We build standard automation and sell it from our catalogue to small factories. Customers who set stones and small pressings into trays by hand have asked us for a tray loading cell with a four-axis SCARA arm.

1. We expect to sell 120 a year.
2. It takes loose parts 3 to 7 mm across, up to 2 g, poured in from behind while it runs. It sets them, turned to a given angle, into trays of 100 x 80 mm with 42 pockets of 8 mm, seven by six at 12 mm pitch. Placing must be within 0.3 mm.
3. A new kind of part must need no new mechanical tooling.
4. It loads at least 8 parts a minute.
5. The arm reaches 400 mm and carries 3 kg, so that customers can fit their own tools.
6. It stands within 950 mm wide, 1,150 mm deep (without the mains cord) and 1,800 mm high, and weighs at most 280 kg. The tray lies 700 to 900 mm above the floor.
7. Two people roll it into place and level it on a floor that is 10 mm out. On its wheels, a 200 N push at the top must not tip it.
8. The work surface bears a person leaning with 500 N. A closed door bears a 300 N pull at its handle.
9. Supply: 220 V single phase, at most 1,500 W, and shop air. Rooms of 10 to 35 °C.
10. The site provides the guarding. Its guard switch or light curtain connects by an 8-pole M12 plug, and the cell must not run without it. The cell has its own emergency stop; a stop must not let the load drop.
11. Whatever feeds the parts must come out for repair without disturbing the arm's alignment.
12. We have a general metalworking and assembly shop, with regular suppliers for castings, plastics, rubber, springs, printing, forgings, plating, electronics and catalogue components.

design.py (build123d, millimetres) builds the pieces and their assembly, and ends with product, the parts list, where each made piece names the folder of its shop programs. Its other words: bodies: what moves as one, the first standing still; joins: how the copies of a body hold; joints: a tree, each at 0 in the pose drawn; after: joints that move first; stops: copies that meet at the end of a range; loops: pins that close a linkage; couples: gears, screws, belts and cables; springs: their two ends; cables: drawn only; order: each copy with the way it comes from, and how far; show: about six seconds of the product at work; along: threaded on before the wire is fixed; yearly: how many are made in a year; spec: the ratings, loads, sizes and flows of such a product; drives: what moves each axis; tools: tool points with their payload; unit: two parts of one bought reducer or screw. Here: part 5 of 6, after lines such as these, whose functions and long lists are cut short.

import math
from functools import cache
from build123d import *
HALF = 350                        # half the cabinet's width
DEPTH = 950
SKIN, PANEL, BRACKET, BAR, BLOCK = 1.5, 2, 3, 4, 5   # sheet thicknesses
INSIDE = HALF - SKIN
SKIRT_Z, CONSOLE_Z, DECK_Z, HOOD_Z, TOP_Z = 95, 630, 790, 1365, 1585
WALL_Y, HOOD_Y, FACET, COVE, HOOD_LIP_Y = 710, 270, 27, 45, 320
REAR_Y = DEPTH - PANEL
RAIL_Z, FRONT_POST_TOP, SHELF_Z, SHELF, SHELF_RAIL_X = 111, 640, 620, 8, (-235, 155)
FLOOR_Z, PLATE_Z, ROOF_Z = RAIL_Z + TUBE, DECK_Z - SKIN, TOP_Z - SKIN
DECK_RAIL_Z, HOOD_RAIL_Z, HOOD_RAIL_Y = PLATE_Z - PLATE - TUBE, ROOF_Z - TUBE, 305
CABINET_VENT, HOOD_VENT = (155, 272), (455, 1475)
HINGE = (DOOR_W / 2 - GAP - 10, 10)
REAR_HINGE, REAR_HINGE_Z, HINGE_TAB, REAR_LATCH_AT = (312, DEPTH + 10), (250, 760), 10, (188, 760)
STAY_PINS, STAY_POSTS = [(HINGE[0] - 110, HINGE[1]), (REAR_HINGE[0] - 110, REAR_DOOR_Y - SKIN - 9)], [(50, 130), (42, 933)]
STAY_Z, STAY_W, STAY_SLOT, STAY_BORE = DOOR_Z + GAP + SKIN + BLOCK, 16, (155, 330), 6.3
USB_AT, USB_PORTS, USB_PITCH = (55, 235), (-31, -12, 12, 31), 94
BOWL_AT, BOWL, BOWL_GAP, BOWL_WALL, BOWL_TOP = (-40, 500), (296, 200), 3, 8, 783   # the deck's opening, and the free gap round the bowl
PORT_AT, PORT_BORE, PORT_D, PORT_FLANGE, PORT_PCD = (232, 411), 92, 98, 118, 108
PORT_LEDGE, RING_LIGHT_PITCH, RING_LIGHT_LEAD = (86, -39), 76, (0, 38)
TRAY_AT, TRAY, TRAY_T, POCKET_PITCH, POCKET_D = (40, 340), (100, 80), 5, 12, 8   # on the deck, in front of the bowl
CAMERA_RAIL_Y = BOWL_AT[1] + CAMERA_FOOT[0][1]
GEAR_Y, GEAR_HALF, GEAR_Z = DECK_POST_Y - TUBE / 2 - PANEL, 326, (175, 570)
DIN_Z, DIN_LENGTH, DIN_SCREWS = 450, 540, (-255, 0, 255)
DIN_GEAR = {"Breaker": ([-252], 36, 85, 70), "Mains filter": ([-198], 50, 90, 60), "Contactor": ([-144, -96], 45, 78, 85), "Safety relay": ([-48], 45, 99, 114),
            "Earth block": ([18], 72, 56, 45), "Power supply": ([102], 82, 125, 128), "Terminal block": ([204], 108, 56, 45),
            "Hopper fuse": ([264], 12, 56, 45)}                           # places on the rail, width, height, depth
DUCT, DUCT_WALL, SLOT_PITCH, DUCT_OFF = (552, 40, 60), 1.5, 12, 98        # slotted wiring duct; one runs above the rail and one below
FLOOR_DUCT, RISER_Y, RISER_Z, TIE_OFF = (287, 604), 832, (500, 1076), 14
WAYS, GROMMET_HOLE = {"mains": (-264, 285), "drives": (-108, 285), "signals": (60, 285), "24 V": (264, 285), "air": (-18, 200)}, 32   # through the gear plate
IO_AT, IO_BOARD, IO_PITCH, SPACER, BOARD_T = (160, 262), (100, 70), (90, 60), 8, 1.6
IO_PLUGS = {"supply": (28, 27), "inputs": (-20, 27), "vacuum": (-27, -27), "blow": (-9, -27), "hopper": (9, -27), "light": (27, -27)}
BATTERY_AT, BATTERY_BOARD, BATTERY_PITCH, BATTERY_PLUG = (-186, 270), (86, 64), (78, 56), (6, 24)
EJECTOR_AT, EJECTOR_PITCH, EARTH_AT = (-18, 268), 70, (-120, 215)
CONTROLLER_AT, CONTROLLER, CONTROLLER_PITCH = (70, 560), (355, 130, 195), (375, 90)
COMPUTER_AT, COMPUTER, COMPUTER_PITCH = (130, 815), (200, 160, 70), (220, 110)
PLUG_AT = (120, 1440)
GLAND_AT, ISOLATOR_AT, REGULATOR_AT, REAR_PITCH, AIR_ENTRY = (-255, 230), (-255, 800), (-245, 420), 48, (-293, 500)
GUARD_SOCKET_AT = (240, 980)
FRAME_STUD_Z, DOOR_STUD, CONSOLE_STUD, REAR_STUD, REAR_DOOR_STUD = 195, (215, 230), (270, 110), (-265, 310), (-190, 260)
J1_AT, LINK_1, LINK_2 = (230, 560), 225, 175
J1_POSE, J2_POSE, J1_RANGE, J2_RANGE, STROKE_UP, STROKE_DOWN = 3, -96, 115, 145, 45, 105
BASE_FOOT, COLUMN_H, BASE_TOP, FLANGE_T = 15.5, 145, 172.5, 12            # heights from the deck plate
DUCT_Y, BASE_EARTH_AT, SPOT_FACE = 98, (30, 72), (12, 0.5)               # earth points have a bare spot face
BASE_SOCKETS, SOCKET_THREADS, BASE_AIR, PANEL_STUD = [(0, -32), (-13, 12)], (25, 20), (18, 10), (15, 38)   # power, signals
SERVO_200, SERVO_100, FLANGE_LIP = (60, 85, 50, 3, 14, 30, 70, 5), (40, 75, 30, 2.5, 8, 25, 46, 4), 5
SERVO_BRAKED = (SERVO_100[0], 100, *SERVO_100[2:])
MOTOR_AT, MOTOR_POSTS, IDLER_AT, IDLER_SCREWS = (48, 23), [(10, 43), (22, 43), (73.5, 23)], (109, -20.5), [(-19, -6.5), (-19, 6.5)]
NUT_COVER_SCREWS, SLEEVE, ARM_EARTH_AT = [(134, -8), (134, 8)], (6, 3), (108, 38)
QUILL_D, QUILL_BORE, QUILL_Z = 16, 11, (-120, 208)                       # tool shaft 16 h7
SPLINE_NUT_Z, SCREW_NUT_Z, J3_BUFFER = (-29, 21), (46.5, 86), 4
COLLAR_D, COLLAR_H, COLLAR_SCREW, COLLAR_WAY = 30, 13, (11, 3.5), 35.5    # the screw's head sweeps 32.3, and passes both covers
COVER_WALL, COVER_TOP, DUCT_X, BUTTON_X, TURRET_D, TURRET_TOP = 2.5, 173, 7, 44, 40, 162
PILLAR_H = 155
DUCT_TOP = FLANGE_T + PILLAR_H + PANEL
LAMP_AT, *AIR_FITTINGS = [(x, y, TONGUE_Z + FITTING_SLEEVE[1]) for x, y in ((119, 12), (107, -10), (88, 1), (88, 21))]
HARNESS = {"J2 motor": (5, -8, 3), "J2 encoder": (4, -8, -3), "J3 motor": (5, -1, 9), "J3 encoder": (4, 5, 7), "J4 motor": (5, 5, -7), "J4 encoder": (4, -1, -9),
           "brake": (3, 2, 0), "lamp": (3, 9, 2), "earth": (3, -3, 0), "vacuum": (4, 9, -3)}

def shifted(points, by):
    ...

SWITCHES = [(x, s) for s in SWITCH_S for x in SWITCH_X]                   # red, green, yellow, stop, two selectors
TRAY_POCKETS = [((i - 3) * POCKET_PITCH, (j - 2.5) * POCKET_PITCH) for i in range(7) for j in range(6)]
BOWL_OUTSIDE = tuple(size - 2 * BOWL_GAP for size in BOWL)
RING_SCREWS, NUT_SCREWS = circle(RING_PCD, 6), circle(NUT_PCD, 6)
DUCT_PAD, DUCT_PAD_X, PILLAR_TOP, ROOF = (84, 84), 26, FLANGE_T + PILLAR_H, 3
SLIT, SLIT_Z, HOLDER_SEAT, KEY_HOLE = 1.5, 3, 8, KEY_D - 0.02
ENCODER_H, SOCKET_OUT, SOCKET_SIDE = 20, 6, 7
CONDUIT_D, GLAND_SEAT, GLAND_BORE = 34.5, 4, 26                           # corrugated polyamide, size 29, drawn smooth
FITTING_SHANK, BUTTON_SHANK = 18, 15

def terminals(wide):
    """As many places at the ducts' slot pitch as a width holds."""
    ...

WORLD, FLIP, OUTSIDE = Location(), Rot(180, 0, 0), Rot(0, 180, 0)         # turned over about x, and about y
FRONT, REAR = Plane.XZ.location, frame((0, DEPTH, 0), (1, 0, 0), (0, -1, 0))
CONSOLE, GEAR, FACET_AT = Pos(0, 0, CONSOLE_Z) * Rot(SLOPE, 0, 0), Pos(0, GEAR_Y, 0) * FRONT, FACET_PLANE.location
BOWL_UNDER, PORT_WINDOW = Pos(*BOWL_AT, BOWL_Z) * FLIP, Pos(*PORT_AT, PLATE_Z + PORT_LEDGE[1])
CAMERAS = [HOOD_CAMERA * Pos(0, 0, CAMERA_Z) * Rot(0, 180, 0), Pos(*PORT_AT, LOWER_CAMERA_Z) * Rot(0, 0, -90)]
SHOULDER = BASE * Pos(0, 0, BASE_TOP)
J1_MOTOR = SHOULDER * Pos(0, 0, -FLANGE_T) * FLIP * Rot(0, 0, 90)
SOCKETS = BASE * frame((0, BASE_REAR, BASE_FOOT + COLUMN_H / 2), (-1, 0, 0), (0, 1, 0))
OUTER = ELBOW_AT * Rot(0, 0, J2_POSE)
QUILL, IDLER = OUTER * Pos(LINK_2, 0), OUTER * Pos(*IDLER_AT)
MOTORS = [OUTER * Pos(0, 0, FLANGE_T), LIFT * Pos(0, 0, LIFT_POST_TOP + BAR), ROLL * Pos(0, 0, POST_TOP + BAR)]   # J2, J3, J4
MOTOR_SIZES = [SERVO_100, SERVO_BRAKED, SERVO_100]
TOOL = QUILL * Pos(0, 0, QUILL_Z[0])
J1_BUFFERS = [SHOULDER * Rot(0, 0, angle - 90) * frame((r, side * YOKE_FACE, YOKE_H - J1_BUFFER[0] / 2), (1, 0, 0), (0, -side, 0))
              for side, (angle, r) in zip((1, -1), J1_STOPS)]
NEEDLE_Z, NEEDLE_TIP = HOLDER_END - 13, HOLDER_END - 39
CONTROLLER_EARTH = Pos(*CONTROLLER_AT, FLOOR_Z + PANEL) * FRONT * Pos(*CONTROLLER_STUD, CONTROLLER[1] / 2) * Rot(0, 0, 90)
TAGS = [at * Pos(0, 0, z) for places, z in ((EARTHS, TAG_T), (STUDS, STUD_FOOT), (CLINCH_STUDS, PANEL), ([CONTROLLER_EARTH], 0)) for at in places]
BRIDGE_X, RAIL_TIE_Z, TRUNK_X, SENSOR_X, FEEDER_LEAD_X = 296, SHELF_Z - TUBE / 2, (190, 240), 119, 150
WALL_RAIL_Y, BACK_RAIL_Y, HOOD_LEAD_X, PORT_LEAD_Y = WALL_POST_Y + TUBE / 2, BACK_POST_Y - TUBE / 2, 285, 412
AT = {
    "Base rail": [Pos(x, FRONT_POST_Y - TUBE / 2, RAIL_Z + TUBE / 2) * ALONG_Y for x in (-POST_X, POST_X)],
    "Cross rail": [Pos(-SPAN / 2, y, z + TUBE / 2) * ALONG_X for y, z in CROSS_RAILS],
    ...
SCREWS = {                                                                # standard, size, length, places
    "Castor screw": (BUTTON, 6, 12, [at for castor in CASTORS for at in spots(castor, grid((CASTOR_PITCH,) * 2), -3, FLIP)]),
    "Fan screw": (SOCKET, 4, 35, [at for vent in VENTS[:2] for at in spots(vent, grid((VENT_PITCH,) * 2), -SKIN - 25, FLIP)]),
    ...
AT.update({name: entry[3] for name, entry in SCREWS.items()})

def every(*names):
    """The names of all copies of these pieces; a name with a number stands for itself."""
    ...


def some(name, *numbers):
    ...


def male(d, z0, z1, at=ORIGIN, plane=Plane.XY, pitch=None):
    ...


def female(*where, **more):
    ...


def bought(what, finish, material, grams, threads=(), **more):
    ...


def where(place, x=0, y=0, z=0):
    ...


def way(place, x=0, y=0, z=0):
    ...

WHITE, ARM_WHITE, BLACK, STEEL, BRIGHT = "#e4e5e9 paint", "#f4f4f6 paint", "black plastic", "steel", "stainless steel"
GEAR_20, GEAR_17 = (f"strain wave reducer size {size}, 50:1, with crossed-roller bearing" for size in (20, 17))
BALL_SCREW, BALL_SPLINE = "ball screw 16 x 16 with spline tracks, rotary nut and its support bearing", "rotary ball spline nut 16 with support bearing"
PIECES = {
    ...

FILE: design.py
    "J2 wave generator": bought(GEAR_17, STEEL, STEEL, 70),
    "Quill": bought(BALL_SCREW, "chrome", STEEL, 265),
    "Screw nut": bought(BALL_SCREW, STEEL, STEEL, 220, female(3, SCREW_NUT_Z[0], SCREW_NUT_Z[0] + 8, NUT_SCREWS)),
    "Screw ring": bought(BALL_SCREW, STEEL, STEEL, 160),
    "Spline nut": bought(BALL_SPLINE, STEEL, STEEL, 210, female(3, SPLINE_NUT_Z[1], SPLINE_NUT_Z[1] - 8, NUT_SCREWS)),
    "Spline ring": bought(BALL_SPLINE, STEEL, STEEL, 160),
    "Lift belt": bought("timing belt 369-3GT-9", "black rubber", "rubber", 8),
    "First roll belt": bought("timing belt 234-3GT-9", "black rubber", "rubber", 5),
    "Second roll belt": bought("timing belt 261-3GT-10", "black rubber", "rubber", 6),
    "Stop collar": bought("clamp collar 16 x 30 x 13", "chrome", STEEL, 48, female(4, -SLIT / 2, -10, [(COLLAR_SCREW[0], COLLAR_H / 2)], Plane.XZ)),
    "Tool fitting": bought("push-in fitting M5 for 4 mm tube", "brass", "brass", 4, male(5, 0, -5)),
    "Luer adapter": bought("Luer adapter M5", "copper", "brass", 18, male(5, 0, 6)),
    "Pick needle": bought("vacuum pick needle 14 G with Luer hub", "#1f8f68 plastic", "PP", 1),
    "Pillar": bought(f"hexagon standoff M4 x {PILLAR_H}", "aluminium", "aluminium", 22, male(4, 0, -6) + female(4, PILLAR_TOP - FLANGE_T, PILLAR_TOP - FLANGE_T - 10)),
    "Duct gland": bought("swivel conduit gland M32", BLACK, "PA6", 35, male(32, 0, -11)),
    "Duct nut": bought("lock nut M32x1.5", BLACK, "PA6", 3, female(32, 0, 5)),
    "Brake button": bought("metal push button 12 mm, high head, 24 V 2 A", "chrome", "brass", 14, male(12, 0, -BUTTON_SHANK)),
    "Run lamp": bought("LED pilot lamp 24 V 20 mA", "#c9a21a plastic", "PC", 6, male(10, 0, -FITTING_SHANK)),
    "Air fitting": bought("bulkhead push-in fitting M10x1 for 4 mm tube", "chrome", "brass", 11, male(10, 0, -FITTING_SHANK)),   # two on the cover are spare
}

UP, DOWN, FORE, AFT, LEFT, RIGHT = [0, 0, 1], [0, 0, -1], [0, -1, 0], [0, 1, 0], [-1, 0, 0], [1, 0, 0]
OUT_OF_CONSOLE, UNDER_CONSOLE = way(CONSOLE, z=1), way(CONSOLE, z=-1)


def put(side, travel, *names):
    return {"put": [copy for name in names for copy in ([name] if name[0] == "@" else every(name))], "from": side, "travel": travel}


def bring(path, *names):
    return {"put": put(UP, 0, *names)["put"], "path": path}


def drive(*names, travel=0):
    """Screws go in along their own axes, those of one direction in one step."""
    steps = {}
    for copy in every(*names):
        name, _, number = copy.rpartition("-")
        steps.setdefault((tuple(way(AT[name][int(number) - 1], z=1)), travel or SCREWS[name][2] + 8), []).append(copy)
    return [{"put": copies, "from": list(side), "travel": far} for (side, far), copies in steps.items()]


def group(name, *steps):
    return {"group": name, "steps": list(steps)}


def pairs(kind, copies, others):
    return [[a, b, kind] for a in every(*copies) for b in every(*others)]


def along(kind, copies, others):
    return [[a, b, kind] for a, b in zip(copies, others)]


SIDE_SKINS = every("Side skin", "Right side skin")

# MIG fillets on the frame; the skins are stitch-welded to it from inside; the earth studs are stud-welded before the coat, and masked
WELDS = [
    *pairs("weld", some("Cross rail", 1, 2, 3), ["Base rail"]),
    *[join for post in ("Front post", "Wall post", "Back post") for join in along("weld", every(post), every("Base rail"))],
    *along("weld", every("Left deck post", "Right deck post"), every("Base rail")),
    *along("weld", every("Foot plate"), some("Base rail", 2, 1, 2, 1)), *along("weld", every("Foot plate"), some("Cross rail", 1, 1, 2, 2)),
    *pairs("weld", ["Cross rail-4"], ["Left deck post", "Right deck post"]),
    *pairs("weld", ["Cross rail-5"], ["Wall post"]), *pairs("weld", ["Cross rail-6"], ["Back post"]),
    *along("weld", every("Deck rail"), every("Left deck post", "Right deck post")), *along("weld", every("Deck rail"), every("Wall post")),
    *pairs("weld", ["Front rail", "Cross rail-7"], ["Deck rail"]),
    *along("weld", every("Hood rail"), every("Wall post")), *along("weld", every("Hood rail"), every("Back post")),
    *pairs("weld", some("Cross rail", 8, 9) + ["Camera rail"], ["Hood rail"]),
    *pairs("weld", ["Floor"], some("Cross rail", 1, 2, 3)), *pairs("weld", ["Stay post"], ["Floor"]),
    *pairs("weld", ["Shelf rail"], some("Cross rail", 4, 5)), *pairs("weld", ["Feeder shelf"], some("Cross rail", 4, 5, 6) + ["Shelf rail"]),
    *pairs("weld", ["Back wall"], ["Wall post", *SIDE_SKINS]), *pairs("weld", ["Hood front"], SIDE_SKINS),
    *[join for tube in ("Base rail", "Back post", "Hood rail") for join in along("weld", SIDE_SKINS, every(tube))],
    *pairs("weld", ["Front skin"], ["Front post"]), *pairs("weld", ["Console seat"], SIDE_SKINS),
    *along("weld", every("Hinge block"), ["Front skin-1", "Front skin-1", "Door-1", "Rear door-1"]), *pairs("weld", ["Flap cheek"], ["Door"]),
    *pairs("weld", ["Pull stud"], ["Flap"]), ["Console rib-1", "Console-1", "weld"], ["Chute end-1", "Chute-1", "weld"],
    *pairs("weld", ["Fill guard", "Hinge pin"], ["Rear panel"]), ["Fill lip-1", "Fill guard-1", "weld"], *pairs("weld", ["Hinge socket"], ["Rear door"]),
    *along("weld", every("Front post-2", "Door", "Console", "Rear door"), every("Earth stud")),
]

RIVETED_TUBES = [*some("Hood rail", 1, 1, 1, 2, 2, 2), *some("Back post", 1, 1, 1, 1, 2, 2, 2, 2), *some("Left deck post", 1, 1), *some("Right deck post", 1, 1),
                 *some("Camera rail", 1, 1), *some("Deck rail", 1, 1, 1, 2, 2, 2)]

WELDMENT = [
    put(UP, 60, "Base rail"), put(UP, 60, *some("Cross rail", 1, 2, 3)), put(DOWN, 30, "Foot plate"),
    put(UP, 60, "Front post", "Left deck post", "Right deck post", "Wall post", "Back post"),
    group("floor", put(UP, 20, "Floor"), put(DOWN, 20, "Floor nut"), put(UP, 20, "Stay post")), bring([[0, 0, 5], [0, -1000, 0]], "@floor"), put(LEFT, 20, "Earth stud-1"),
    put(FORE, 60, "Cross rail-4"), put(AFT, 60, "Cross rail-6"), put(FORE, 60, "Cross rail-5"), put(UP, 60, "Shelf rail"), put(UP, 1000, "Feeder shelf"),
    put(UP, 60, "Deck rail"), put(UP, 60, "Front rail", "Cross rail-7"), put(UP, 60, "Hood rail"), put(UP, 60, *some("Cross rail", 8, 9), "Camera rail"),
    put(FORE, 500, "Back wall"), put(LEFT, 60, "Side skin"), put(RIGHT, 60, "Right side skin"), put(FORE, 80, "Hood front"),
    group("front skin", put(FORE, 20, "Front skin"), put(AFT, 30, *some("Hinge block", 1, 2))), put(FORE, 120, "@front skin"),
    put(OUT_OF_CONSOLE, 60, "Console seat"),
]

BASE_STEPS = [
    put(UP, 30, "Base top"), put(DOWN, 20, "Motor seal", "Earth washer-3"), put(DOWN, 20, "Earth tag-3"), *drive("Earth screw-3"),
    put(DOWN, 60, "J1 motor", "J1 encoder", "J1 rotor"), *drive("J1 motor screw", travel=110), put(UP, 40, "Reducer seal-1"),
    put(UP, 60, "J1 circular spline", "J1 output bearing", "J1 flexspline", "J1 wave generator"), *drive("J1 reducer screw"), put(UP, 50, "J1 shaft screw"),
    put(UP, 20, "Reducer plug-1"),
    group("column", put(UP, 20, "Base column"), put(DOWN, 20, *some("Column dowel", 1, 2)), put(UP, 20, *some("Column dowel", 3, 4))),
    put(DOWN, 120, "@column"), *drive("Base top screw"), put(DOWN, 30, "Base foot"), *drive("Base foot screw"), put(UP, 30, "Duct gland-1"),
    put(UP, 40, "Cable clamp-1"),
    group("yoke", put(UP, 20, "Stop yoke"), *[put(way(at, z=1), 20, name) for at, name in zip(J1_BUFFERS, every("J1 buffer"))]), put(UP, 40, "@yoke"), *drive("J1 stop screw"),
    group("socket panel", put(AFT, 20, "Socket panel"), put(AFT, 20, "Socket panel stud"), put(AFT, 30, "Power socket", "Base socket", "Air fitting-4"),
          put(FORE, 30, "Lock nut M25", "Lock nut M20-1", "Fitting nut-5", "Earth tag-9"), put(FORE, 20, "Earth nut-6")),
    put(AFT, 40, "@socket panel"), *drive("Socket panel screw"),
]

OUTER_ARM_STEPS = [
    put(UP, 30, "Outer arm"), put(UP, 60, "Servo motor-1", "Servo encoder-1", "Servo rotor-1"), *drive("J2 motor screw", travel=100), put(DOWN, 30, "Reducer seal-2"),
    put(DOWN, 60, "J2 circular spline", "J2 output bearing", "J2 flexspline", "J2 wave generator"), *drive("J2 reducer screw", "J2 stop screw"),
    put(DOWN, 50, "J2 shaft screw"), put(DOWN, 20, "Reducer plug-2"),
    put(UP, 110, "Spline ring", "Spline nut"), *drive("Spline ring screw"), put(UP, 60, "Spline pulley"), *drive("Spline pulley screw"),
    group("idler", put(UP, 30, "Idler shaft"), put(UP, 40, "Idler bearing", "Idler bearing inner"), put(DOWN, 20, "Pinion bearing", "Pinion bearing inner")),
    group("idler unit", put(UP, 20, "Idler housing"), put(way(OUTER, 1), 40, "Second roll belt"), put(UP, 70, "@idler")),
    put(UP, 70, "@idler unit"), put(UP, 40, "Idler keeper"), *drive("Idler housing screw", travel=150),
    # each motor comes down with its plate and with its belt hanging on the pulley, so that the loop drops over the post within it
    group("lift motor", put(UP, 20, "Lift pulley"), put(UP, 20, "Lift belt"), put(UP, 20, "Motor plate-1"), put(UP, 40, "J3 motor", "J3 encoder", "J3 rotor"),
          *drive(*some("Belt motor screw", 1, 2), travel=110), *drive("Lift set screw")),
    put(UP, 70, "@lift motor"), *drive(*some("Motor plate screw", 1, 2, 3), travel=150),
    group("ball screw", put(UP, 30, "Quill", "Screw nut", "Screw ring"), put(DOWN, 220, "Nut plate"), *drive("Screw ring screw"), put(DOWN, 190, "Screw pulley"),
          *drive("Screw pulley screw")),
    put(UP, 220, "@ball screw"), *drive("Nut plate screw"),
    group("roll motor", put(UP, 20, "Roll pulley"), put(UP, 20, "First roll belt"), put(UP, 20, "Motor plate-2"), put(UP, 40, "Servo motor-2", "Servo encoder-2", "Servo rotor-2"),
          *drive(*some("Belt motor screw", 3, 4), travel=100), *drive("Roll set screw")),
    put(UP, 60, "@roll motor"), *drive(*some("Motor plate screw", 4, 5, 6), travel=150), put(UP, 40, "Idler pulley"), *drive("Idler set screw"), put(UP, 30, "Pillar"),
    put(UP, 60, "Earth washer-2"), put(UP, 60, "Earth tag-2"), *drive("Earth screw-2", travel=60), put(DOWN, 100, "J3 buffer-1"), put(UP, 130, "J3 buffer-2"),
    group("duct plate", put(UP, 20, "Duct plate"), put(UP, 30, "Duct gland-2", "Brake button", "Fitting sleeve"), put(UP, 30, "Run lamp", *some("Air fitting", 1, 2, 3)),
          put(DOWN, 30, "Duct nut", "Button nut", *some("Fitting nut", 1, 2, 3, 4)), put(UP, 40, "Cable clamp-2")),
    put(UP, 190, "@duct plate"), put(UP, 30, "Strap spacer"), *drive("Duct plate screw", "Strap screw"),
    # all leads are plugged in the open; then the empty cover comes down over them
    put(UP, 230, "Arm cover"), *drive("Cover screw"),
    put(DOWN, 130, "Nut cover"), put(DOWN, 20, "Nut cover sleeve"), *drive("Nut cover screw"), put(DOWN, 60, "Stop collar-1"), put(UP, 30, "Stop collar-2"), *drive("Collar screw"),
    group("tool", put(DOWN, 20, "Nozzle holder"), put(DOWN, 50, "Needle plunger"), put(way(TOOL * FRONT, z=1), 20, "Key pin"), put(UP, 50, "Tool fitting"),
          put(DOWN, 20, "Needle spring"), put(DOWN, 20, "Luer adapter"), put(DOWN, 20, "Pick needle")),
    put(DOWN, 50, "@tool"), *drive("Holder screw"),
]

ARM_STEPS = [
    *BASE_STEPS, put(UP, 70, "Inner arm"), *drive("J1 output screw", "J2 stop peg", "Side plug"), put(UP, 20, "J2 buffer", "Joint cap-1"),
    *drive(*some("Cap screw", 1, 2, 3)),
    group("outer arm", *OUTER_ARM_STEPS), put(UP, 250, "@outer arm"), *drive("J2 output screw"), put(DOWN, 20, "Joint cap-2"), *drive(*some("Cap screw", 4, 5, 6)),
]


def stay_steps(k, inward):
    """The stay goes on its door first, and meets its post as the door is hung."""
    return [put(inward, 30, f"Stay washer-{k}"), put(inward, 30, f"Door stay-{k}"), bring([[0, 0, 20], [0, 60 * inward[1], 0]], f"Stay screw-{k}")]


DOOR_STEPS = [
    put(FORE, 30, "Door"), put(AFT, 40, "Flap cheek", "Earth stud-2", "Hinge block-3"), put(FORE, 40, "Latch-1", "Latch handle-1"),
    put(AFT, 30, *some("Latch nut", 1, 2), "Earth tag-5"), put(AFT, 30, "Earth nut-2"),
    group("flap", put(FORE, 30, "Flap"), put(AFT, 20, "Pull stud"), put(AFT, 30, "Flap pull"), put(AFT, 30, "Pull nut"), put(AFT, 40, "Keyboard")),
    put(FORE, 50, "@flap"), put(AFT, 40, *some("Pivot washer", 2, 3)), put(LEFT, 20, "Pivot screw-3"), put(RIGHT, 20, "Pivot screw-4"),
    group("flap guard", put(AFT, 20, "Flap guard"), put(FORE, 40, "Flap catch"), *drive("Catch screw")), put(AFT, 50, "@flap guard"), *drive("Guard screw"),
    *stay_steps(1, AFT),
]

REAR_DOOR_STEPS = [
    put(AFT, 30, "Rear door"), put(FORE, 30, "Hinge block-4", "Earth stud-4"), put(RIGHT, 20, "Hinge socket"), put(AFT, 40, "Latch-2", "Latch handle-2"),
    put(FORE, 30, *some("Latch nut", 3, 4), "Earth tag-7"), put(FORE, 30, "Earth nut-4"), *stay_steps(2, FORE),
]

BOWL_TILT = {"at": [BOWL_AT[0], BOWL_AT[1] + BOWL_OUTSIDE[1] / 2, BOWL_TOP], "axis": LEFT, "angle": 12}
SWITCH_HEADS, BEZELS = every("Red button", "Green button", "Yellow button", "Selector knob", "Stop button"), every("Switch bezel", "Stop bezel")

ORDER = [
    *WELDMENT, *drive("Rivet nut", "Deck nut", travel=20), put(UP, 20, "Door pad", *some("Stay washer", 3, 4)), put(LEFT, 20, "Earth tag-4"), put(LEFT, 20, "Earth nut-1"),
    *[put(DOWN, 40, f"Castor plate-{k}", f"Castor fork-{k}", f"Castor wheel-{k}") for k in range(1, 5)], *drive("Castor screw", travel=120),
    *[step for k in range(1, 5) for step in (
        group(f"foot {k}", put(DOWN, 20, f"Foot-{k}", f"Foot pad-{k}"), put(UP, 100, f"Foot nut-{k}"), put(UP, 60, f"Foot lock nut-{k}")), put(DOWN, 60, f"@foot {k}"))],
    put(RIGHT, 30, *some("Vent", 1, 3)), put(LEFT, 30, *some("Vent", 2, 4)), put(LEFT, 40, "Fan-1"), put(RIGHT, 40, "Fan-2"), *drive("Fan screw", "Vent screw", travel=70),
    bring([[0, 0, 30], [0, 600, 0]], "Controller"), bring([[0, 0, 30], [0, 300, 0]], "Vision computer"), *drive("Floor screw", travel=230),
    put(FORE, 20, "Earth tag-10"), put(FORE, 20, "Earth nut-7"), put(UP, 70, *some("Wiring duct", 3, 4)), put(LEFT, 70, *some("Wiring duct", 5, 6)),
    group("gear plate", put(FORE, 20, "Gear plate"), put(AFT, 20, "Gear plate nut", "Standoff"),
          put(FORE, 20, "DIN rail", "Earth washer-1", "Ejector", "Output board", "Battery board", "Grommet"), put(FORE, 20, "Earth tag-1"),
          *drive("Rail screw", "Earth screw-1", "Ejector screw", "Output board screw", "Battery board screw"), *[put(RIGHT, 540, copy) for copy in every(*DIN_GEAR)],
          put(FORE, 20, *some("Wiring duct", 1, 2))),
    bring([[0, -10, 0], [0, 0, 700]], "@gear plate"), *drive("Gear plate screw"),
    bring([[-70, 0, 0], [0, 0, 400]], "Tie mount-8"), *drive(*some("Tie mount", *range(1, 8), *range(9, 13)), travel=25),
    group("hood camera", put(AFT, 20, "Camera bracket"), put(FORE, 30, "Camera-1"), *drive(*some("Camera screw", 1, 2, 3, 4)), put(DOWN, 30, "Lens-1")),
    bring([[0, 0, -5], [0, -80, 0], [0, 0, 250]], "@hood camera"), *drive("Bracket screw"),
    bring([[0, 0, 6], [0, 300, 0], [0, 0, 250]], "Camera window"), *drive("Window screw"), put(UP, 20, "Window nut"),
    bring([way(FACET_AT, z=-6), [0, 0, -60], [0, 120, 0], [0, 0, 150]], "Light bar"), *drive("Light bar screw"),
    bring([[0, 0, 2], [0, -350, 0], [0, 0, 250]], "Feeder", "Feeder platform", "Backlight"), *drive("Feeder bolt"),
    group("deck", put(UP, 20, "Deck plate"), put(DOWN, 20, "Camera post"), *drive("Post screw"), put(LEFT, 30, "Camera-2"), *drive(*some("Camera screw", 5, 6, 7, 8), travel=30),
          put(UP, 30, "Lens-2")),
    put(UP, 190, "@deck"), *drive("Deck bolt"), group("deck skin", put(UP, 20, "Deck skin"), put(DOWN, 20, "Bowl skirt")), put(UP, 30, "@deck skin"), *drive("Skin screw"),
    put(AFT, 30, "Part sensor", "Entry sheet", "Chute curtain"), *drive("Sensor screw"),
    put(UP, 50, "Port ring", "Side shelf", "Base dowel"), *drive("Port screw", "Shelf screw", "Shelf plug"),
    group("port window", put(UP, 20, "Port window"), put(UP, 20, "Ring light"), *drive("Ring light screw")), put(UP, 60, "@port window"), put(UP, 40, "Mouse"),
    put(UP, 20, "Vibrator mount"), put(AFT, 250, "Vibrator"), *drive("Vibrator screw"),
    group("chute", put(UP, 20, "Chute"), put(AFT, 20, "Chute end")), put(AFT, 400, "@chute"), *drive("Chute screw"),

    group("bowl", put(UP, 20, "Bowl"), put(DOWN, 20, "Bowl floor"), *drive("Bowl floor screw")),
    {**bring([[0, -20, 8], [0, 0, 60]], "@bowl"), "turn": BOWL_TILT}, put(UP, 50, "Bowl screw"), put(UP, 20, "Tray"),
    group("arm", *ARM_STEPS), bring([[0, 0, 30], [0, -750, 0]], "@arm"), put(UP, 20, "Base washer"), *drive("Base bolt"),
    group("door", *DOOR_STEPS), put(FORE, 300, "@door"), put(FORE, 30, "Thrust washer", "Pivot washer-1"),
    bring([[0, 0, 20], [0, 80, 0]], "Pivot screw-1"), bring([[0, 0, -20], [0, 80, 0]], "Pivot screw-2"),
    put(AFT, 60, "Latch cam-1"), put(AFT, 60, "Cam washer-1"), *drive("Cam screw-1", travel=60), put(UP, 700, "Stay screw-3"),
    group("console", put(OUT_OF_CONSOLE, 20, "Console"), put(UNDER_CONSOLE, 20, "Console rib", "Earth stud-3"), put(UNDER_CONSOLE, 20, "Earth tag-6"),
          put(UNDER_CONSOLE, 20, "Earth nut-3"), put(OUT_OF_CONSOLE, 60, "Screen", "Screen glass"), *drive("Screen screw"),
          put(UNDER_CONSOLE, 20, "USB sockets"), *drive("USB screw"),
          *[put(OUT_OF_CONSOLE, 30, *head) for head in zip(BEZELS, SWITCH_HEADS)],
          put(UNDER_CONSOLE, 30, "Contact block", "Stop contact block")),
    put(OUT_OF_CONSOLE, 90, "@console"), *drive("Console screw"),
    group("fill guard", put(FORE, 20, "Fill guard"), put(AFT, 60, "Fill lip")), group("rear door", *REAR_DOOR_STEPS),
    group("rear panel", put(AFT, 20, "Rear panel"), put(FORE, 20, "@fill guard"), put(AFT, 20, "Hinge pin"), put(FORE, 20, "Rear panel nut"),
          put(AFT, 20, "Rear panel stud"), put(FORE, 20, "Earth tag-8"), put(FORE, 20, "Earth nut-5"),
          put(AFT, 70, "Isolator", "Regulator", "Cord gland", "Guard socket", "Door seal"), *drive("Isolator screw", "Regulator screw"),
          put(FORE, 20, "Lock nut M20-2", "Lock nut M16", "Tube gland"), put(AFT, 20, "Lock nut M12", "Guard plug"),
          bring([[0, 0, 25], [0, 80, 0]], "@rear door"), put(FORE, 60, "Latch cam-2"), put(FORE, 60, "Cam washer-2"), *drive("Cam screw-2", travel=60)),
    put(AFT, 100, "@rear panel"), *drive("Rear screw"), bring([[0, 0, 100], [100, -80, 0], [0, 0, 1400]], "Stay screw-4"),
    put(UP, 20, "Roof"), *drive("Roof screw"), put(UP, 40, "Mains plug"),
]


def rounded(d, *corners, body="frame", place=WORLD):
    """Points and headings along straight runs, with a bend of four diameters at each corner that has the room."""
    points = [(place * Pos(p)).position for p, before in zip(corners, [None, *corners]) if p != before]
    runs, stops = [b - a for a, b in zip(points, points[1:])], []
    for k, (start, run) in enumerate(zip(points, runs)):
        heading, room = run.normalized(), run.length / (2 if 0 < k < len(runs) - 1 else 1.05)
        cut = [min(4 * d * math.tan(math.radians(run.get_angle(runs[j])) / 2), room) if 0 <= j < len(runs) else 0 for j in (k - 1, k + 1)]
        for reach in sorted({round(cut[0], 2), round(run.length - cut[1], 2)}):
            stops.append([body, [round(v, 2) for v in start + heading * reach], [round(v, 4) for v in heading]])
    return [stop for stop, before in zip(stops, [None, *stops]) if stop != before]


def cable(d, *stretches, finish="black rubber"):
    return {"d": d, "finish": finish, "through": [stop for stretch in stretches for stop in stretch]}


def lead(d, *corners, finish="grey rubber"):
    return cable(d, rounded(d, *corners), finish=finish)


LOW_Y, MAINS_Y, BEHIND_Y = GEAR_Y - TIE_OFF, GEAR_Y - 28, GEAR_Y + 30     # lanes in the gear plate's ducts, and behind the plate
UPPER_Z, LOWER_Z, FLOOR_LANE_Z, RISER_X = DIN_Z + DUCT_OFF, DIN_Z - DUCT_OFF, FLOOR_Z + 34, INSIDE - 18
RAIL_LANE_Y, BACK_LANE_Y, HOOD_LANE_Z = WALL_RAIL_Y + TIE_OFF, BACK_RAIL_Y - TIE_OFF, HOOD_Z + SKIN + TIE_OFF
CONTROLLER_BACK = CONTROLLER_AT[1] + CONTROLLER[1] / 2
BRIDGE = [(BRIDGE_X, LOW_Y, UPPER_Z), (BRIDGE_X, LOW_Y, LOWER_Z)]         # from the upper duct to the lower
RISER = [(FLOOR_DUCT[0], RISER_Y, FLOOR_LANE_Z), (RISER_X, RISER_Y, FLOOR_LANE_Z)]   # from the right floor duct into the riser
HOOD = [(RISER_X, RISER_Y, HOOD_LANE_Z), (HOOD_LEAD_X, 780, HOOD_LANE_Z)]


def slot(x):
    return SLOT_PITCH * round(x / SLOT_PITCH)


def terminal(name, k, row, lane=LOW_Y, copy=0):
    """From a terminal of the upper (1) or lower (-1) row straight into the duct beside it."""
    places, w, h, _ = DIN_GEAR[name]
    x = places[copy] + terminals(w)[k]
    return [(x, lane, DIN_Z + row * h / 2), (x, lane, DIN_Z + row * DUCT_OFF)]


def jumper(d, a, b, row, lane=LOW_Y, finish="grey rubber"):
    return lead(d, *terminal(*a[:2], row, lane, *a[2:]), *terminal(*b[:2], row, lane, *b[2:])[::-1], finish=finish)


def through_plate(name, lane=LOW_Y):
    """From the lower duct through a grommet."""
    x, z = WAYS[name]
    return [(x, lane, LOWER_Z), (x, lane, z), (x, BEHIND_Y, z)]


def to_floor(side):
    """Through the plate into a floor duct: 24 V and signals run in the right one, mains and air in the left."""
    return [*(through_plate("24 V") if side > 0 else through_plate("mains", MAINS_Y)), (side * FLOOR_DUCT[0], BEHIND_Y, FLOOR_LANE_Z)]


def controller(k):
    """Through the plate to one of the signal sockets on the controller's front."""
    x, z = WAYS["signals"][0] + 15 * (k % 6 - 2), WAYS["signals"][1] + 30 * (k // 6)
    return [*through_plate("signals"), (x, 440, z), (x, CONTROLLER_AT[1] - CONTROLLER[1] / 2, z)]


def computer(k):
    """From the right floor duct to a socket on the computer's end."""
    y = FLOOR_DUCT[1] + SLOT_PITCH * (12 + k)
    return [(FLOOR_DUCT[0], y, FLOOR_LANE_Z), (COMPUTER_AT[0] + COMPUTER[0] / 2, y, FLOOR_LANE_Z)]


def from_board(at):
    """From a plug on one of the boards up into the lower duct."""
    x, z = at
    return [(x, GEAR_Y - SPACER - BOARD_T, z), (x, GEAR_Y - 45, z), (slot(x), GEAR_Y - 45, LOWER_Z - 35), (slot(x), GEAR_Y - 45, LOWER_Z)]


def plug(name):
    return from_board(shifted([IO_PLUGS[name]], IO_AT)[0])


def from_console(x, s, deep):
    """From the back of what sits in the console down into the upper duct."""
    return [where(CONSOLE, x, s, -deep), where(CONSOLE, x, s, -deep - 22), (slot(x), LOW_Y, UPPER_Z + 50), (slot(x), LOW_Y, UPPER_Z)]


def to_feeder(x):
    """From the riser over the cross rail to a socket on the feeder's back."""
    z = RISER_Z[0] + 11 * SLOT_PITCH
    return [*RISER, (RISER_X, RISER_Y, z), (RISER_X, 785, z), (FEEDER_LEAD_X, 785, SHELF_Z + TIE_OFF), (FEEDER_LEAD_X, 690, SHELF_Z + TIE_OFF),
            (x, 650, 660), (x, BOWL_AT[1] + 113, 660)]


def to_hopper(y):
    z = RISER_Z[0] + 15 * SLOT_PITCH
    return [*RISER, (RISER_X, RISER_Y, z), (RISER_X, 785, z), (60, y, z), (BOWL_AT[0] + 40, y, z)]


def from_port(x, y, z):
    """From under the deck's port down the side skin into the right floor duct."""
    return [(x, y, z), (x, y, 560), (INSIDE - TIE_OFF, PORT_LEAD_Y, 560), (INSIDE - TIE_OFF, PORT_LEAD_Y, FLOOR_LANE_Z), (FLOOR_DUCT[0], PORT_LEAD_Y, FLOOR_LANE_Z)]


def to_isolator(x, dx):
    """Up past a tie on the rear cross rail, into the isolator's underside."""
    end = (ISOLATOR_AT[0] + dx, DEPTH - 25)
    return [(x, BACK_LANE_Y, SHELF_Z + 30), (*end, ISOLATOR_AT[1] - 70), (*end, ISOLATOR_AT[1] - math.sqrt(16.5 ** 2 - dx ** 2))]


def arch(u=0, v=0):
    """The conduit's way from the base to the outer arm; u and v place a cable within it."""
    start, end = Vector(where(SHOULDER, 0, DUCT_Y, GLAND_SEAT)), Vector(where(OUTER, DUCT_X, 0, DUCT_TOP + GLAND_SEAT))
    near = CONDUIT_TOP - CONDUIT_D / 2 - end.Z
    far, stops = start.Y - end.Y - near, [["frame", list(start + (-u, v, 0)), UP]]
    for turn, r, x in ((45, far, start.X - 10), (90, far, start.X - 9), (135, near, end.X - 5)):
        c, s = math.cos(math.radians(turn)), math.sin(math.radians(turn))
        stops.append(["inner arm", [x - u, round(end.Y + near + (r + v) * c, 2), round(end.Z + near - r + (r + v) * s, 2)], [0, round(-s, 4), round(c, 4)]])
    return stops + [["outer arm", where(OUTER, DUCT_X + u, v, DUCT_TOP + GLAND_SEAT), DOWN]]


def arm_cable(name, inlet, turn_z, *corners, finish="black rubber"):
    """From the base's rear panel through the conduit to something on the outer arm or its duct plate."""
    (d, u, v), deep = HARNESS[name], PANEL - FITTING_SHANK if inlet == BASE_AIR else -12
    in_base = rounded(d, where(SOCKETS, *inlet, deep), where(SOCKETS, *inlet, -40), where(SHOULDER, -u, DUCT_Y + v, -40), where(SHOULDER, -u, DUCT_Y + v, -12))
    in_arm = rounded(d, (DUCT_X + u, v, DUCT_TOP - 4), (DUCT_X + u, v, turn_z), *corners, body="outer arm", place=OUTER)
    return cable(d, in_base, arch(u, v), in_arm, finish=finish)


def servo_plug(size, side, back=0):
    """The power plug (side 1) or the encoder's (-1), in the motor's own frame."""
    return (-size[0] / 2 - SOCKET_OUT, side * SOCKET_SIDE, size[1] - (22 if side > 0 else 8) + back)


def servo_cable(k, side):
    to_arm = OUTER.inverse() * MOTORS[k]
    ends = [where(to_arm, *servo_plug(MOTOR_SIZES[k], side, back)) for back in ((32, 15 if side > 0 else 5, 9)[k], 0)]
    return arm_cable(f"J{k + 2} {'motor' if side > 0 else 'encoder'}", BASE_SOCKETS[side < 0], DUCT_TOP - 14, *ends)


def j1_cable(side):
    inlet, end = where(SOCKETS, *BASE_SOCKETS[side < 0], -12), where(J1_MOTOR, *servo_plug(SERVO_200, side))
    low = where(SOCKETS, *BASE_SOCKETS[0])[2]
    turn = [] if side > 0 else [(inlet[0], inlet[1] - 22, inlet[2]), (inlet[0], inlet[1] - 22, low)]
    return lead(5 if side > 0 else 4, inlet, *turn, (*end[:2], low), end, finish="black rubber")


def trunk(k):
    """From the controller's back, through a tie on the cross rail, to a socket of the base."""
    x, y, z = where(SOCKETS, *BASE_SOCKETS[k], PANEL + 12)
    return lead((13, 10)[k], (TRUNK_X[k], CONTROLLER_BACK, 300), *[(TRUNK_X[k], RAIL_LANE_Y, level) for level in (300, SHELF_Z + 30)],
                (x, RAIL_LANE_Y, z), (x, y, z), finish="black rubber")


def earth(*corners, tag, body="frame"):
    """A green and yellow core; it ends at the rim of its tag."""
    ends = where(TAGS[tag], 30, 0, 2), where(TAGS[tag], 4.5, 0, 1.6)
    stretches = [rounded(3, *corners, *ends)] if body == "frame" else [rounded(3, *corners), rounded(3, *ends, body=body)]
    return cable(3, *stretches, finish="green rubber")


CONDUIT_TOP, TUBE_TOP, CLEAR_TUBE, BLUE_TUBE = 1299, 318, "white plastic", "blue plastic"
PLUS, MINUS = "red rubber", "black rubber"
AIR_OUT, AIR_IN = AIR_FITTINGS[0], where(SOCKETS, *BASE_AIR, PANEL + 12)
EJECTOR_X, EJECTOR_Z = EJECTOR_AT
AIR_WAY_Z, LEFT_DUCT_END, CAMERA_LEAD_Z = WAYS["air"][1], (-FLOOR_DUCT[0], BACK_LANE_Y, FLOOR_LANE_Z), HOOD_RAIL_Z - TIE_OFF

# Supply rails:
#   220 V 10 A: plug, cord, isolator, C10 breaker, filter; from there to the 24 V supply, and through both contactors in series to the controller's drives (1 kVA).
#   24 V 20 A: power supply, fused terminals; computer 2.5 A, the controller's logic 1.5 A, screen 0.6 A, output board 0.4 A, fans 0.25 A, ring light 0.2 A,
#     safety relay and coils 0.4 A, the site's light curtain 0.3 A; through the contactors' third poles, feeder and backlight 11 A and vibrator 0.9 A: 18.1 A.
#     Cores and fuses: supply to terminals 4 mm2 (24 A in a duct; the supply limits at 22 A); contactors and feeder 2.5 mm2 (18 A), 15 A; vibrator 0.5 mm2,
#     its own 2 A behind the contactors; computer 0.75 mm2, 4 A; logic, screen, board and safety relay 0.5 mm2, 3 A each; fans and ring light 0.5 mm2, 1 A each.
#   24 V 0.3 A from the controller: the J3 motor's brake and the run lamp. 5 V 1 A from the controller: the four encoders.
#   3.6 V from the battery board: the encoders' turn counters while the mains is off, 0.18 mA, three years from both cells. PoE from the computer: both cameras.
# Motors J1 (5 A peak) and J2 to J4 (2.5 A): drives 1 to 4, power trunk, M25 socket, one four-core lead each, 0.5 mm2. The brake's lead goes the same way.
# Encoders J1 to J4: the drives' serial inputs, signal trunk, M20 socket, one screened lead each. The lamp's lead and the backup voltage go the same way.
# Stop button: it latches, and its two NC contacts are the safety relay's first input. Guard socket: the second input, with its two test outputs, 24 V and 0 V.
#   Either input drops the relay. Two of its contacts open the controller's safe stop inputs, and the drives brake all axes and shut off their torque;
#   one opens the brake output, so that the brake closes; two drop the contactors, which cut the drives' mains, the feeder and the hopper.
#   Only the yellow button resets the relay, through both contactors' mirror contacts, so a welded one bars the restart.
#   The controller's logic stays on, and the button on the arm's cover releases the brake while it is held.
# The other buttons, selectors, part sensor and vacuum switch: inputs of the controller. Valves, hopper and light bar: its outputs, through the output board.
# Both fans blow in whenever the isolator is on, and the air leaves by the hood's vents: 300 W warm it by about 11 K.
# Earth: the cord's core goes to the earth block; from there one core of 1.5 mm2, each on its own terminal, to gear plate, frame, both doors, console, rear panel,
#   filter, power supply and the controller's stud (ten ways of twelve); the power trunk takes it on to the base's top, the socket panel and the outer arm.
CABLES = [
    # arm
    cable(CONDUIT_D, arch()),
    cable(CONDUIT_D + 10, [arch()[-2], ["outer arm", where(OUTER, DUCT_X, 0, DUCT_TOP + 25), DOWN]]),   # a rubber boot guards the conduit's bend at the cover
    j1_cable(1), j1_cable(-1),
    *[servo_cable(k, side) for k in range(3) for side in (1, -1)],
    arm_cable("brake", BASE_SOCKETS[0], 143, (BUTTON_X - 2, 0, 143), (BUTTON_X - 2, 0, DUCT_TOP - BUTTON_SHANK)),
    cable(3, rounded(3, (BUTTON_X + 3, 0, DUCT_TOP - BUTTON_SHANK), (BUTTON_X + 3, 0, 143), (75, 0, 143), (75, 0, 122), (84, MOTOR_AT[1] - 9, 108), (84, MOTOR_AT[1] - 9, 86),
                     (MOTOR_AT[0] + SERVO_BRAKED[0] / 2, MOTOR_AT[1] - 9, 86), body="outer arm", place=OUTER)),
    arm_cable("lamp", BASE_SOCKETS[1], 143, (36, -3.5, 143), (75, -3.5, 143), (75, -3.5, 100), (*LAMP_AT[:2], 100), (*LAMP_AT[:2], LAMP_AT[2] - FITTING_SHANK)),
    arm_cable("earth", BASE_SOCKETS[0], 154, (30, 17, 155), (72, 33, 155), (94, 41, 100), (94, 41, 14), (ARM_EARTH_AT[0] - 4, ARM_EARTH_AT[1] + 1, 13.9), finish="green rubber"),
    lead(3, where(SOCKETS, *BASE_SOCKETS[0], -12), where(SOCKETS, *BASE_SOCKETS[0], -30), where(TAGS[2], 0, -24, 40), where(TAGS[2], 0, -24, 2), where(TAGS[2], 0, -4.5, 1.6), finish="green rubber"),
    earth(where(SOCKETS, *BASE_SOCKETS[0], -12), where(SOCKETS, *BASE_SOCKETS[0], -30), where(TAGS[8], 30, 0, 30), tag=8),
    trunk(0), trunk(1),
    # air: regulator, ejector, base, conduit, cover, and down the hollow shaft to the tool
    lead(6, (REGULATOR_AT[0] - 18, DEPTH + 32, REGULATOR_AT[1]), (AIR_ENTRY[0], DEPTH + 32, REGULATOR_AT[1]), (AIR_ENTRY[0], DEPTH + 32, AIR_ENTRY[1]),
         (AIR_ENTRY[0], BACK_LANE_Y, AIR_ENTRY[1]), LEFT_DUCT_END, to_floor(-1)[-1], (EJECTOR_X - 7, BEHIND_Y, AIR_WAY_Z),
         (EJECTOR_X - 7, GEAR_Y - 18, AIR_WAY_Z), (EJECTOR_X - 7, GEAR_Y - 18, EJECTOR_Z - 40), finish=BLUE_TUBE),
    lead(4, (EJECTOR_X + 7, GEAR_Y - 18, EJECTOR_Z - 40), (EJECTOR_X + 7, GEAR_Y - 18, AIR_WAY_Z), (EJECTOR_X + 7, BEHIND_Y, AIR_WAY_Z), to_floor(1)[-1], *RISER,
         (RISER_X, RISER_Y, sum(RISER_Z) / 2), (AIR_IN[0], RISER_Y, sum(RISER_Z) / 2), (AIR_IN[0], RISER_Y, AIR_IN[2]), AIR_IN, finish=CLEAR_TUBE),
    arm_cable("vacuum", BASE_AIR, 144, (36, -8, 144), (75, -8, 144), (75, -8, 114), (*AIR_OUT[:2], 114), (*AIR_OUT[:2], AIR_OUT[2] - FITTING_SHANK), finish=CLEAR_TUBE),
    cable(4, [["outer arm", where(OUTER, *AIR_OUT[:2], AIR_OUT[2] + 12), UP], ["outer arm", where(OUTER, AIR_OUT[0] - 4, AIR_OUT[1], TUBE_TOP - 55), UP],
              ["outer arm", where(OUTER, 142, -8, TUBE_TOP - 2), way(OUTER, 1)], ["quill", where(QUILL, z=QUILL_Z[1] + 45), DOWN], ["quill", where(QUILL, z=QUILL_Z[1]), DOWN],
              ["needle", where(TOOL, z=4), DOWN]], finish=CLEAR_TUBE),
    # mains
    cable(10, [["frame", [PLUG_AT[0] + 20, PLUG_AT[1], 12], RIGHT], ["frame", [390, 1485, 5], RIGHT], ["frame", [545, 1355, 5], FORE], ["frame", [410, 1225, 5], LEFT],
               ["frame", [-80, 1225, 5], LEFT], ["frame", [GLAND_AT[0], 1110, 110], UP]],
          rounded(10, (GLAND_AT[0], DEPTH + 35, GLAND_AT[1]), (GLAND_AT[0], BACK_LANE_Y, GLAND_AT[1]), *to_isolator(GLAND_AT[0], 5))),
    lead(6, *to_isolator(-FLOOR_DUCT[0], -5)[::-1], LEFT_DUCT_END, *to_floor(-1)[::-1], *terminal("Breaker", 0, -1, MAINS_Y)[::-1]),
    lead(3, *to_isolator(-FLOOR_DUCT[0], -10)[::-1], LEFT_DUCT_END, *to_floor(-1)[::-1], *terminal("Earth block", 0, -1, MAINS_Y)[::-1], finish="green rubber"),
    earth(*terminal("Earth block", 1, -1), (-72, LOW_Y, LOWER_Z), (-72, LOW_Y, EARTH_AT[1]), tag=0),
    earth(*terminal("Earth block", 4, -1), (228, LOW_Y, LOWER_Z), (228, LOW_Y, FRAME_STUD_Z), where(TAGS[3], 70, 0, 2), tag=3),
    earth(*terminal("Earth block", 4, 1), BRIDGE[0], (BRIDGE_X, LOW_Y, DOOR_STUD[1]), (262, 90, DOOR_STUD[1]), (262, 60, DOOR_STUD[1]), tag=4, body="door"),
    earth(*terminal("Earth block", 3, 1), BRIDGE[0], (305, 110, 575), (305, 110, 655), tag=5),
    earth(*terminal("Earth block", 5, -1), *to_floor(1), (FLOOR_DUCT[0], BACK_LANE_Y, FLOOR_LANE_Z), (280, BACK_LANE_Y, REAR_DOOR_STUD[1]), (280, 925, REAR_DOOR_STUD[1]),
          tag=6, body="rear door"),
    earth(*terminal("Earth block", 2, -1, MAINS_Y), *to_floor(-1), LEFT_DUCT_END, (-215, BACK_LANE_Y, REAR_STUD[1]), (-215, REAR_Y - 2, REAR_STUD[1]), tag=7),
    earth(*terminal("Earth block", 3, -1, MAINS_Y), *through_plate("drives", MAINS_Y), where(CONTROLLER_EARTH, 54, 0, 55), where(CONTROLLER_EARTH, 54, 0, 2), tag=9),
    *[jumper(3, ("Earth block", k), (name, 1), 1, MAINS_Y, "green rubber") for k, name in enumerate(("Mains filter", "Power supply"))],
    jumper(6, ("Breaker", 1), ("Mains filter", 2), 1, MAINS_Y), jumper(6, ("Mains filter", 3), ("Power supply", 0), -1, MAINS_Y),
    jumper(6, ("Mains filter", 0), ("Contactor", 0), -1, MAINS_Y), jumper(6, ("Contactor", 0), ("Contactor", 0, 1), 1, MAINS_Y),
    lead(6, *terminal("Contactor", 0, -1, MAINS_Y, 1), *through_plate("drives", MAINS_Y), (-90, 440, WAYS["drives"][1]), (-90, CONTROLLER_AT[1] - CONTROLLER[1] / 2, WAYS["drives"][1])),
    # stop circuit: supply, stop button, reset, each contactor's coil and mirror contact, safe stop, brake loop, guard
    jumper(4, ("Terminal block", 2), ("Safety relay", 1), 1),
    *[lead(4, *from_console(*SWITCHES[k], 56), *terminal("Safety relay", end, 1)[::-1]) for k, end in ((3, 1), (2, 2))],
    *[jumper(4, ("Safety relay", 0), ("Contactor", 1, copy), 1) for copy in (0, 1)],
    *[lead(4, *terminal("Safety relay", k, -1), *controller(k)) for k in (0, 1)],
    lead(6, *terminal("Safety relay", 2, -1), *to_floor(1), *RISER,
         *[(x, y, GUARD_SOCKET_AT[1]) for x, y in ((RISER_X, RISER_Y), (RISER_X, 880), (GUARD_SOCKET_AT[0], 880), (GUARD_SOCKET_AT[0], DEPTH - 10))], finish="yellow rubber"),
    # 24 V: the supply's two cores of 4 mm2; cores of 2.5 mm2 through the contactors to the feeder and to the hopper's fuse, and their 0 V
    *[jumper(4.5, ("Power supply", 4 + k), ("Terminal block", k), 1, finish=colour) for k, colour in enumerate((PLUS, MINUS))],
    jumper(3.6, ("Terminal block", 0), ("Contactor", 2), -1, finish=PLUS), jumper(3.6, ("Contactor", 2), ("Contactor", 2, 1), 1, finish=PLUS),
    lead(3.6, *terminal("Contactor", 2, -1, copy=1), *to_floor(1), *to_feeder(150), finish=PLUS),
    lead(3.6, *terminal("Terminal block", 6, 1), *BRIDGE, *to_floor(1), *to_feeder(144), finish=MINUS),
    jumper(3.6, ("Contactor", 2, 1), ("Hopper fuse", 0), -1, finish=PLUS), jumper(3.6, ("Terminal block", 7), ("Hopper fuse", 0), 1, finish=MINUS),
    lead(5, *terminal("Hopper fuse", 0, 1), *BRIDGE, *to_floor(1), *to_hopper(790)),
    lead(5, *terminal("Terminal block", 1, -1), *to_floor(1), *computer(0)),
    lead(4, *terminal("Terminal block", 8, -1), *plug("supply")[::-1]),
    lead(4, *terminal("Terminal block", 2, -1), *controller(2)),
    lead(4, *terminal("Terminal block", 4, 1), *from_console(-100, 100, 42)[::-1]),
    *[lead(2, *terminal("Terminal block", k, -1), *to_floor(1), *from_port(PORT_AT[0] + dx, PORT_AT[1] + RING_LIGHT_LEAD[1], where(PORT_WINDOW, z=BRACKET)[2])[::-1], finish=colour)
      for k, dx, colour in ((3, -1, "red rubber"), (4, 1, "black rubber"))],
    *[lead(2, *terminal("Terminal block", k, -1), (side * 300, LOW_Y, LOWER_Z), (side * 336, y, LOWER_Z), (side * 336, y, CABINET_VENT[1] + 60), finish=colour)
      for k, side, y, colour in ((5, -1, 108, "red rubber"), (6, -1, 114, "black rubber"), (7, 1, 108, "red rubber"), (8, 1, 114, "black rubber"))],
    lead(2.5, *from_board(shifted([BATTERY_PLUG], BATTERY_AT)[0]), *controller(3), finish="red rubber"),
    # signals
    *[lead(4, *from_console(*SWITCHES[k], 56), *BRIDGE, *controller(6 + k)) for k in (0, 1, 4, 5)],
    lead(5, *plug("inputs"), *controller(4)),
    *[lead(3, *plug(name)[:1], (plug(name)[0][0], 205, plug(name)[0][2]), (EJECTOR_X + dx, 205, EJECTOR_Z - 12), (EJECTOR_X + dx, GEAR_Y - 46, EJECTOR_Z - 12))
      for name, dx in (("vacuum", 0), ("blow", 18))],
    lead(3, (EJECTOR_X - 18, GEAR_Y - 36, EJECTOR_Z + 22), (EJECTOR_X - 18, GEAR_Y - 36, LOWER_Z), *controller(5)),
    lead(3, *plug("hopper"), *to_floor(1), *to_hopper(810)),
    lead(4, *plug("light"), *to_floor(1), *RISER, *HOOD, (HOOD_LEAD_X, 380, HOOD_LANE_Z), (230, 305, HOOD_LANE_Z), where(FACET_AT, 230, 0, -27), where(FACET_AT, 230, 0, -14)),
    lead(3, (SENSOR_X, WALL_Y + SKIN + 20, 870), (SENSOR_X, RAIL_LANE_Y, 870), (SENSOR_X, RAIL_LANE_Y, 260), (SENSOR_X, CONTROLLER_BACK, 260)),
    lead(5, where(CAMERAS[0], z=-21), (*BOWL_AT, CAMERA_LEAD_Z), (10, BOWL_AT[1], CAMERA_LEAD_Z), (30, CAMERA_RAIL_Y, CAMERA_LEAD_Z), (HOOD_LEAD_X, CAMERA_RAIL_Y, CAMERA_LEAD_Z),
         (HOOD_LEAD_X, CAMERA_RAIL_Y, HOOD_LANE_Z), *HOOD[::-1], *RISER[::-1], *computer(4), finish="blue rubber"),
    lead(5, *from_port(*where(CAMERAS[1], z=-21)), *computer(1), finish="blue rubber"),
    lead(5, (COMPUTER_AT[0], CONTROLLER_BACK, 200), (COMPUTER_AT[0], COMPUTER_AT[1] - COMPUTER[1] / 2, 200), finish="blue rubber"),
    lead(4, *to_feeder(130)[::-1], *computer(10)),
    *[lead(5, *from_console(x, s, deep), *BRIDGE, *to_floor(1), *computer(k), finish="black rubber") for x, s, deep, k in ((-190, 100, 42, 2), (*USB_AT, 24, 3))],
]


def reach_to(x, y):
    """J1 and J2, from the pose as drawn, that bring the needle over a point."""
    dx, dy = x - J1_AT[0], y - J1_AT[1]
    elbow = -math.acos((dx * dx + dy * dy - LINK_1 ** 2 - LINK_2 ** 2) / (2 * LINK_1 * LINK_2))
    shoulder = math.atan2(dx, -dy) - math.atan2(LINK_2 * math.sin(elbow), LINK_1 + LINK_2 * math.cos(elbow))
    return {"J1": round(math.degrees(shoulder) - J1_POSE, 1), "J2": round(math.degrees(elbow) - J2_POSE, 1)}


def hinge(name, on, moves, at, axis=UP, **more):
    return {"name": name, "type": "hinge", "on": on, "moves": moves, "at": at, "axis": axis, **more}


def stayed(pivot, k):
    """How far a door opens, until the end of its stay's slot meets the post's screw."""
    a, b = math.dist(pivot, STAY_PINS[k]), math.dist(pivot, STAY_POSTS[k])
    angle = lambda across: math.degrees(math.acos((a * a + b * b - across * across) / (2 * a * b)))
    return round(angle(STAY_SLOT[1] + (STAY_BORE - 6) / 2) - angle(math.dist(STAY_PINS[k], STAY_POSTS[k])), 1)


# Rubber buffers wait a few degrees past the ranges of J1 and J2. Toward the wall J1's stops the inner arm 31 degrees short of it, and the straight arm 19.
# The controller's limits keep a folded outer arm off the wall, the tool off the chute and the mouse, and the needle off the deck.
# Should the encoders lose their turn counts, J1, J2 and J3 are pushed to their buffers and J4 to the holder's slit, each well within one turn of its motor.
# With one hand of the elbow the needle reaches the port, every pocket of the tray and a window of 230 x 140 in the bowl; the feeder shakes the rest back into it.
# The work area is open. The site's guard switch or light curtain is wired into the plug on the rear panel, in place of the two links for the works test;
# with that plug out, the drives stay off.
TIP_Z, BESIDE_THE_DECK = where(TOOL, z=NEEDLE_TIP)[2], reach_to(HALF + 50, 270)
PICK, LOOK, PLACE = reach_to(-20, 480), reach_to(*PORT_AT), reach_to(*shifted(TRAY_POCKETS, TRAY_AT)[18])
DOOR_OPEN, REAR_DOOR_OPEN = stayed(HINGE, 0), stayed(REAR_HINGE, 1)

product = {
    "name": "SCARA tray loading cell",
    "yearly": 120,
    "pieces": PIECES,
    "bodies": {
        "frame": ["Deck plate-1"],
        "inner arm": every("Inner arm", "J1 flexspline", "J2 flexspline", "Joint cap", "J1 output screw", "J2 output screw", "Cap screw", "J2 stop peg", "Side plug",
                           "Reducer plug", "J2 buffer"),
        "J1 rotor": every("J1 rotor", "J1 wave generator", "J1 shaft screw"),
        "outer arm": every("Outer arm", "J2 circular spline", "J2 output bearing", "Reducer seal-2", "Servo motor", "Servo encoder", "J3 motor", "J3 encoder", "Motor plate", "Lift belt",
                           "First roll belt", "Second roll belt", "Screw ring", "Spline ring", "Nut plate", "Idler housing", "Idler bearing", "Pinion bearing", "Pillar", "Arm cover",
                           "Nut cover", "Duct plate", "Duct gland-2", "Duct nut", "Brake button", "Button nut", "Run lamp", *some("Air fitting", 1, 2, 3),
                           "J2 stop screw", "J2 reducer screw", "J2 motor screw", "Belt motor screw", "Motor plate screw", "Spline ring screw", "Screw ring screw",
                           "Nut plate screw", "Idler housing screw", "Cover screw", "Duct plate screw", "Nut cover screw", "Nut cover sleeve",
                           "Strap spacer", "Strap screw", "Earth tag-2", "Earth washer-2", "Earth screw-2", "Idler keeper", "Cable clamp-2", "Fitting sleeve",
                           *some("Fitting nut", 1, 2, 3, 4)),
        "J2 rotor": every("Servo rotor-1", "J2 wave generator", "J2 shaft screw"),
        "spline nut": every("Spline nut", "Spline pulley", "Spline pulley screw", "J3 buffer-1"),
        "quill": every("Quill", "Stop collar", "Collar screw", "Nozzle holder", "Holder screw", "Key pin", "Needle spring"),
        "needle": every("Needle plunger", "Tool fitting", "Luer adapter", "Pick needle"),
        "screw nut": every("Screw nut", "Screw pulley", "Screw pulley screw", "J3 buffer-2"),
        "J3 rotor": every("J3 rotor", "Lift pulley", "Lift set screw"),
        "idler": every("Idler shaft", "Idler pulley", "Idler set screw", "Idler bearing inner", "Pinion bearing inner"),
        "J4 rotor": every("Servo rotor-2", "Roll pulley", "Roll set screw"),
        "door": every("Door", "Latch-1", *some("Latch nut", 1, 2), "Flap catch", "Catch screw", "Flap cheek", "Flap guard", "Guard screw", "Earth stud-2", "Earth tag-5",
                      "Earth nut-2", *some("Pivot washer", 2, 3), *some("Pivot screw", 3, 4), "Hinge block-3", "Stay washer-1", "Stay screw-1"),
        "rear door": every("Rear door", "Hinge socket", "Latch-2", *some("Latch nut", 3, 4), "Earth stud-4", "Earth tag-7", "Earth nut-4", "Hinge block-4", "Stay washer-2",
                           "Stay screw-2"),
        **{body: [f"{name}-{k}" for name in ("Latch handle", "Latch cam", "Cam washer", "Cam screw")] for k, body in ((1, "latch"), (2, "rear latch"))},
        "stay": ["Door stay-1"], "rear stay": ["Door stay-2"],
        "flap": every("Flap", "Flap pull", "Pull stud", "Pull nut", "Keyboard"),
        **{f"{body} {k}": [f"Castor {body}-{k}"] for k in range(1, 5) for body in ("fork", "wheel")},
    },
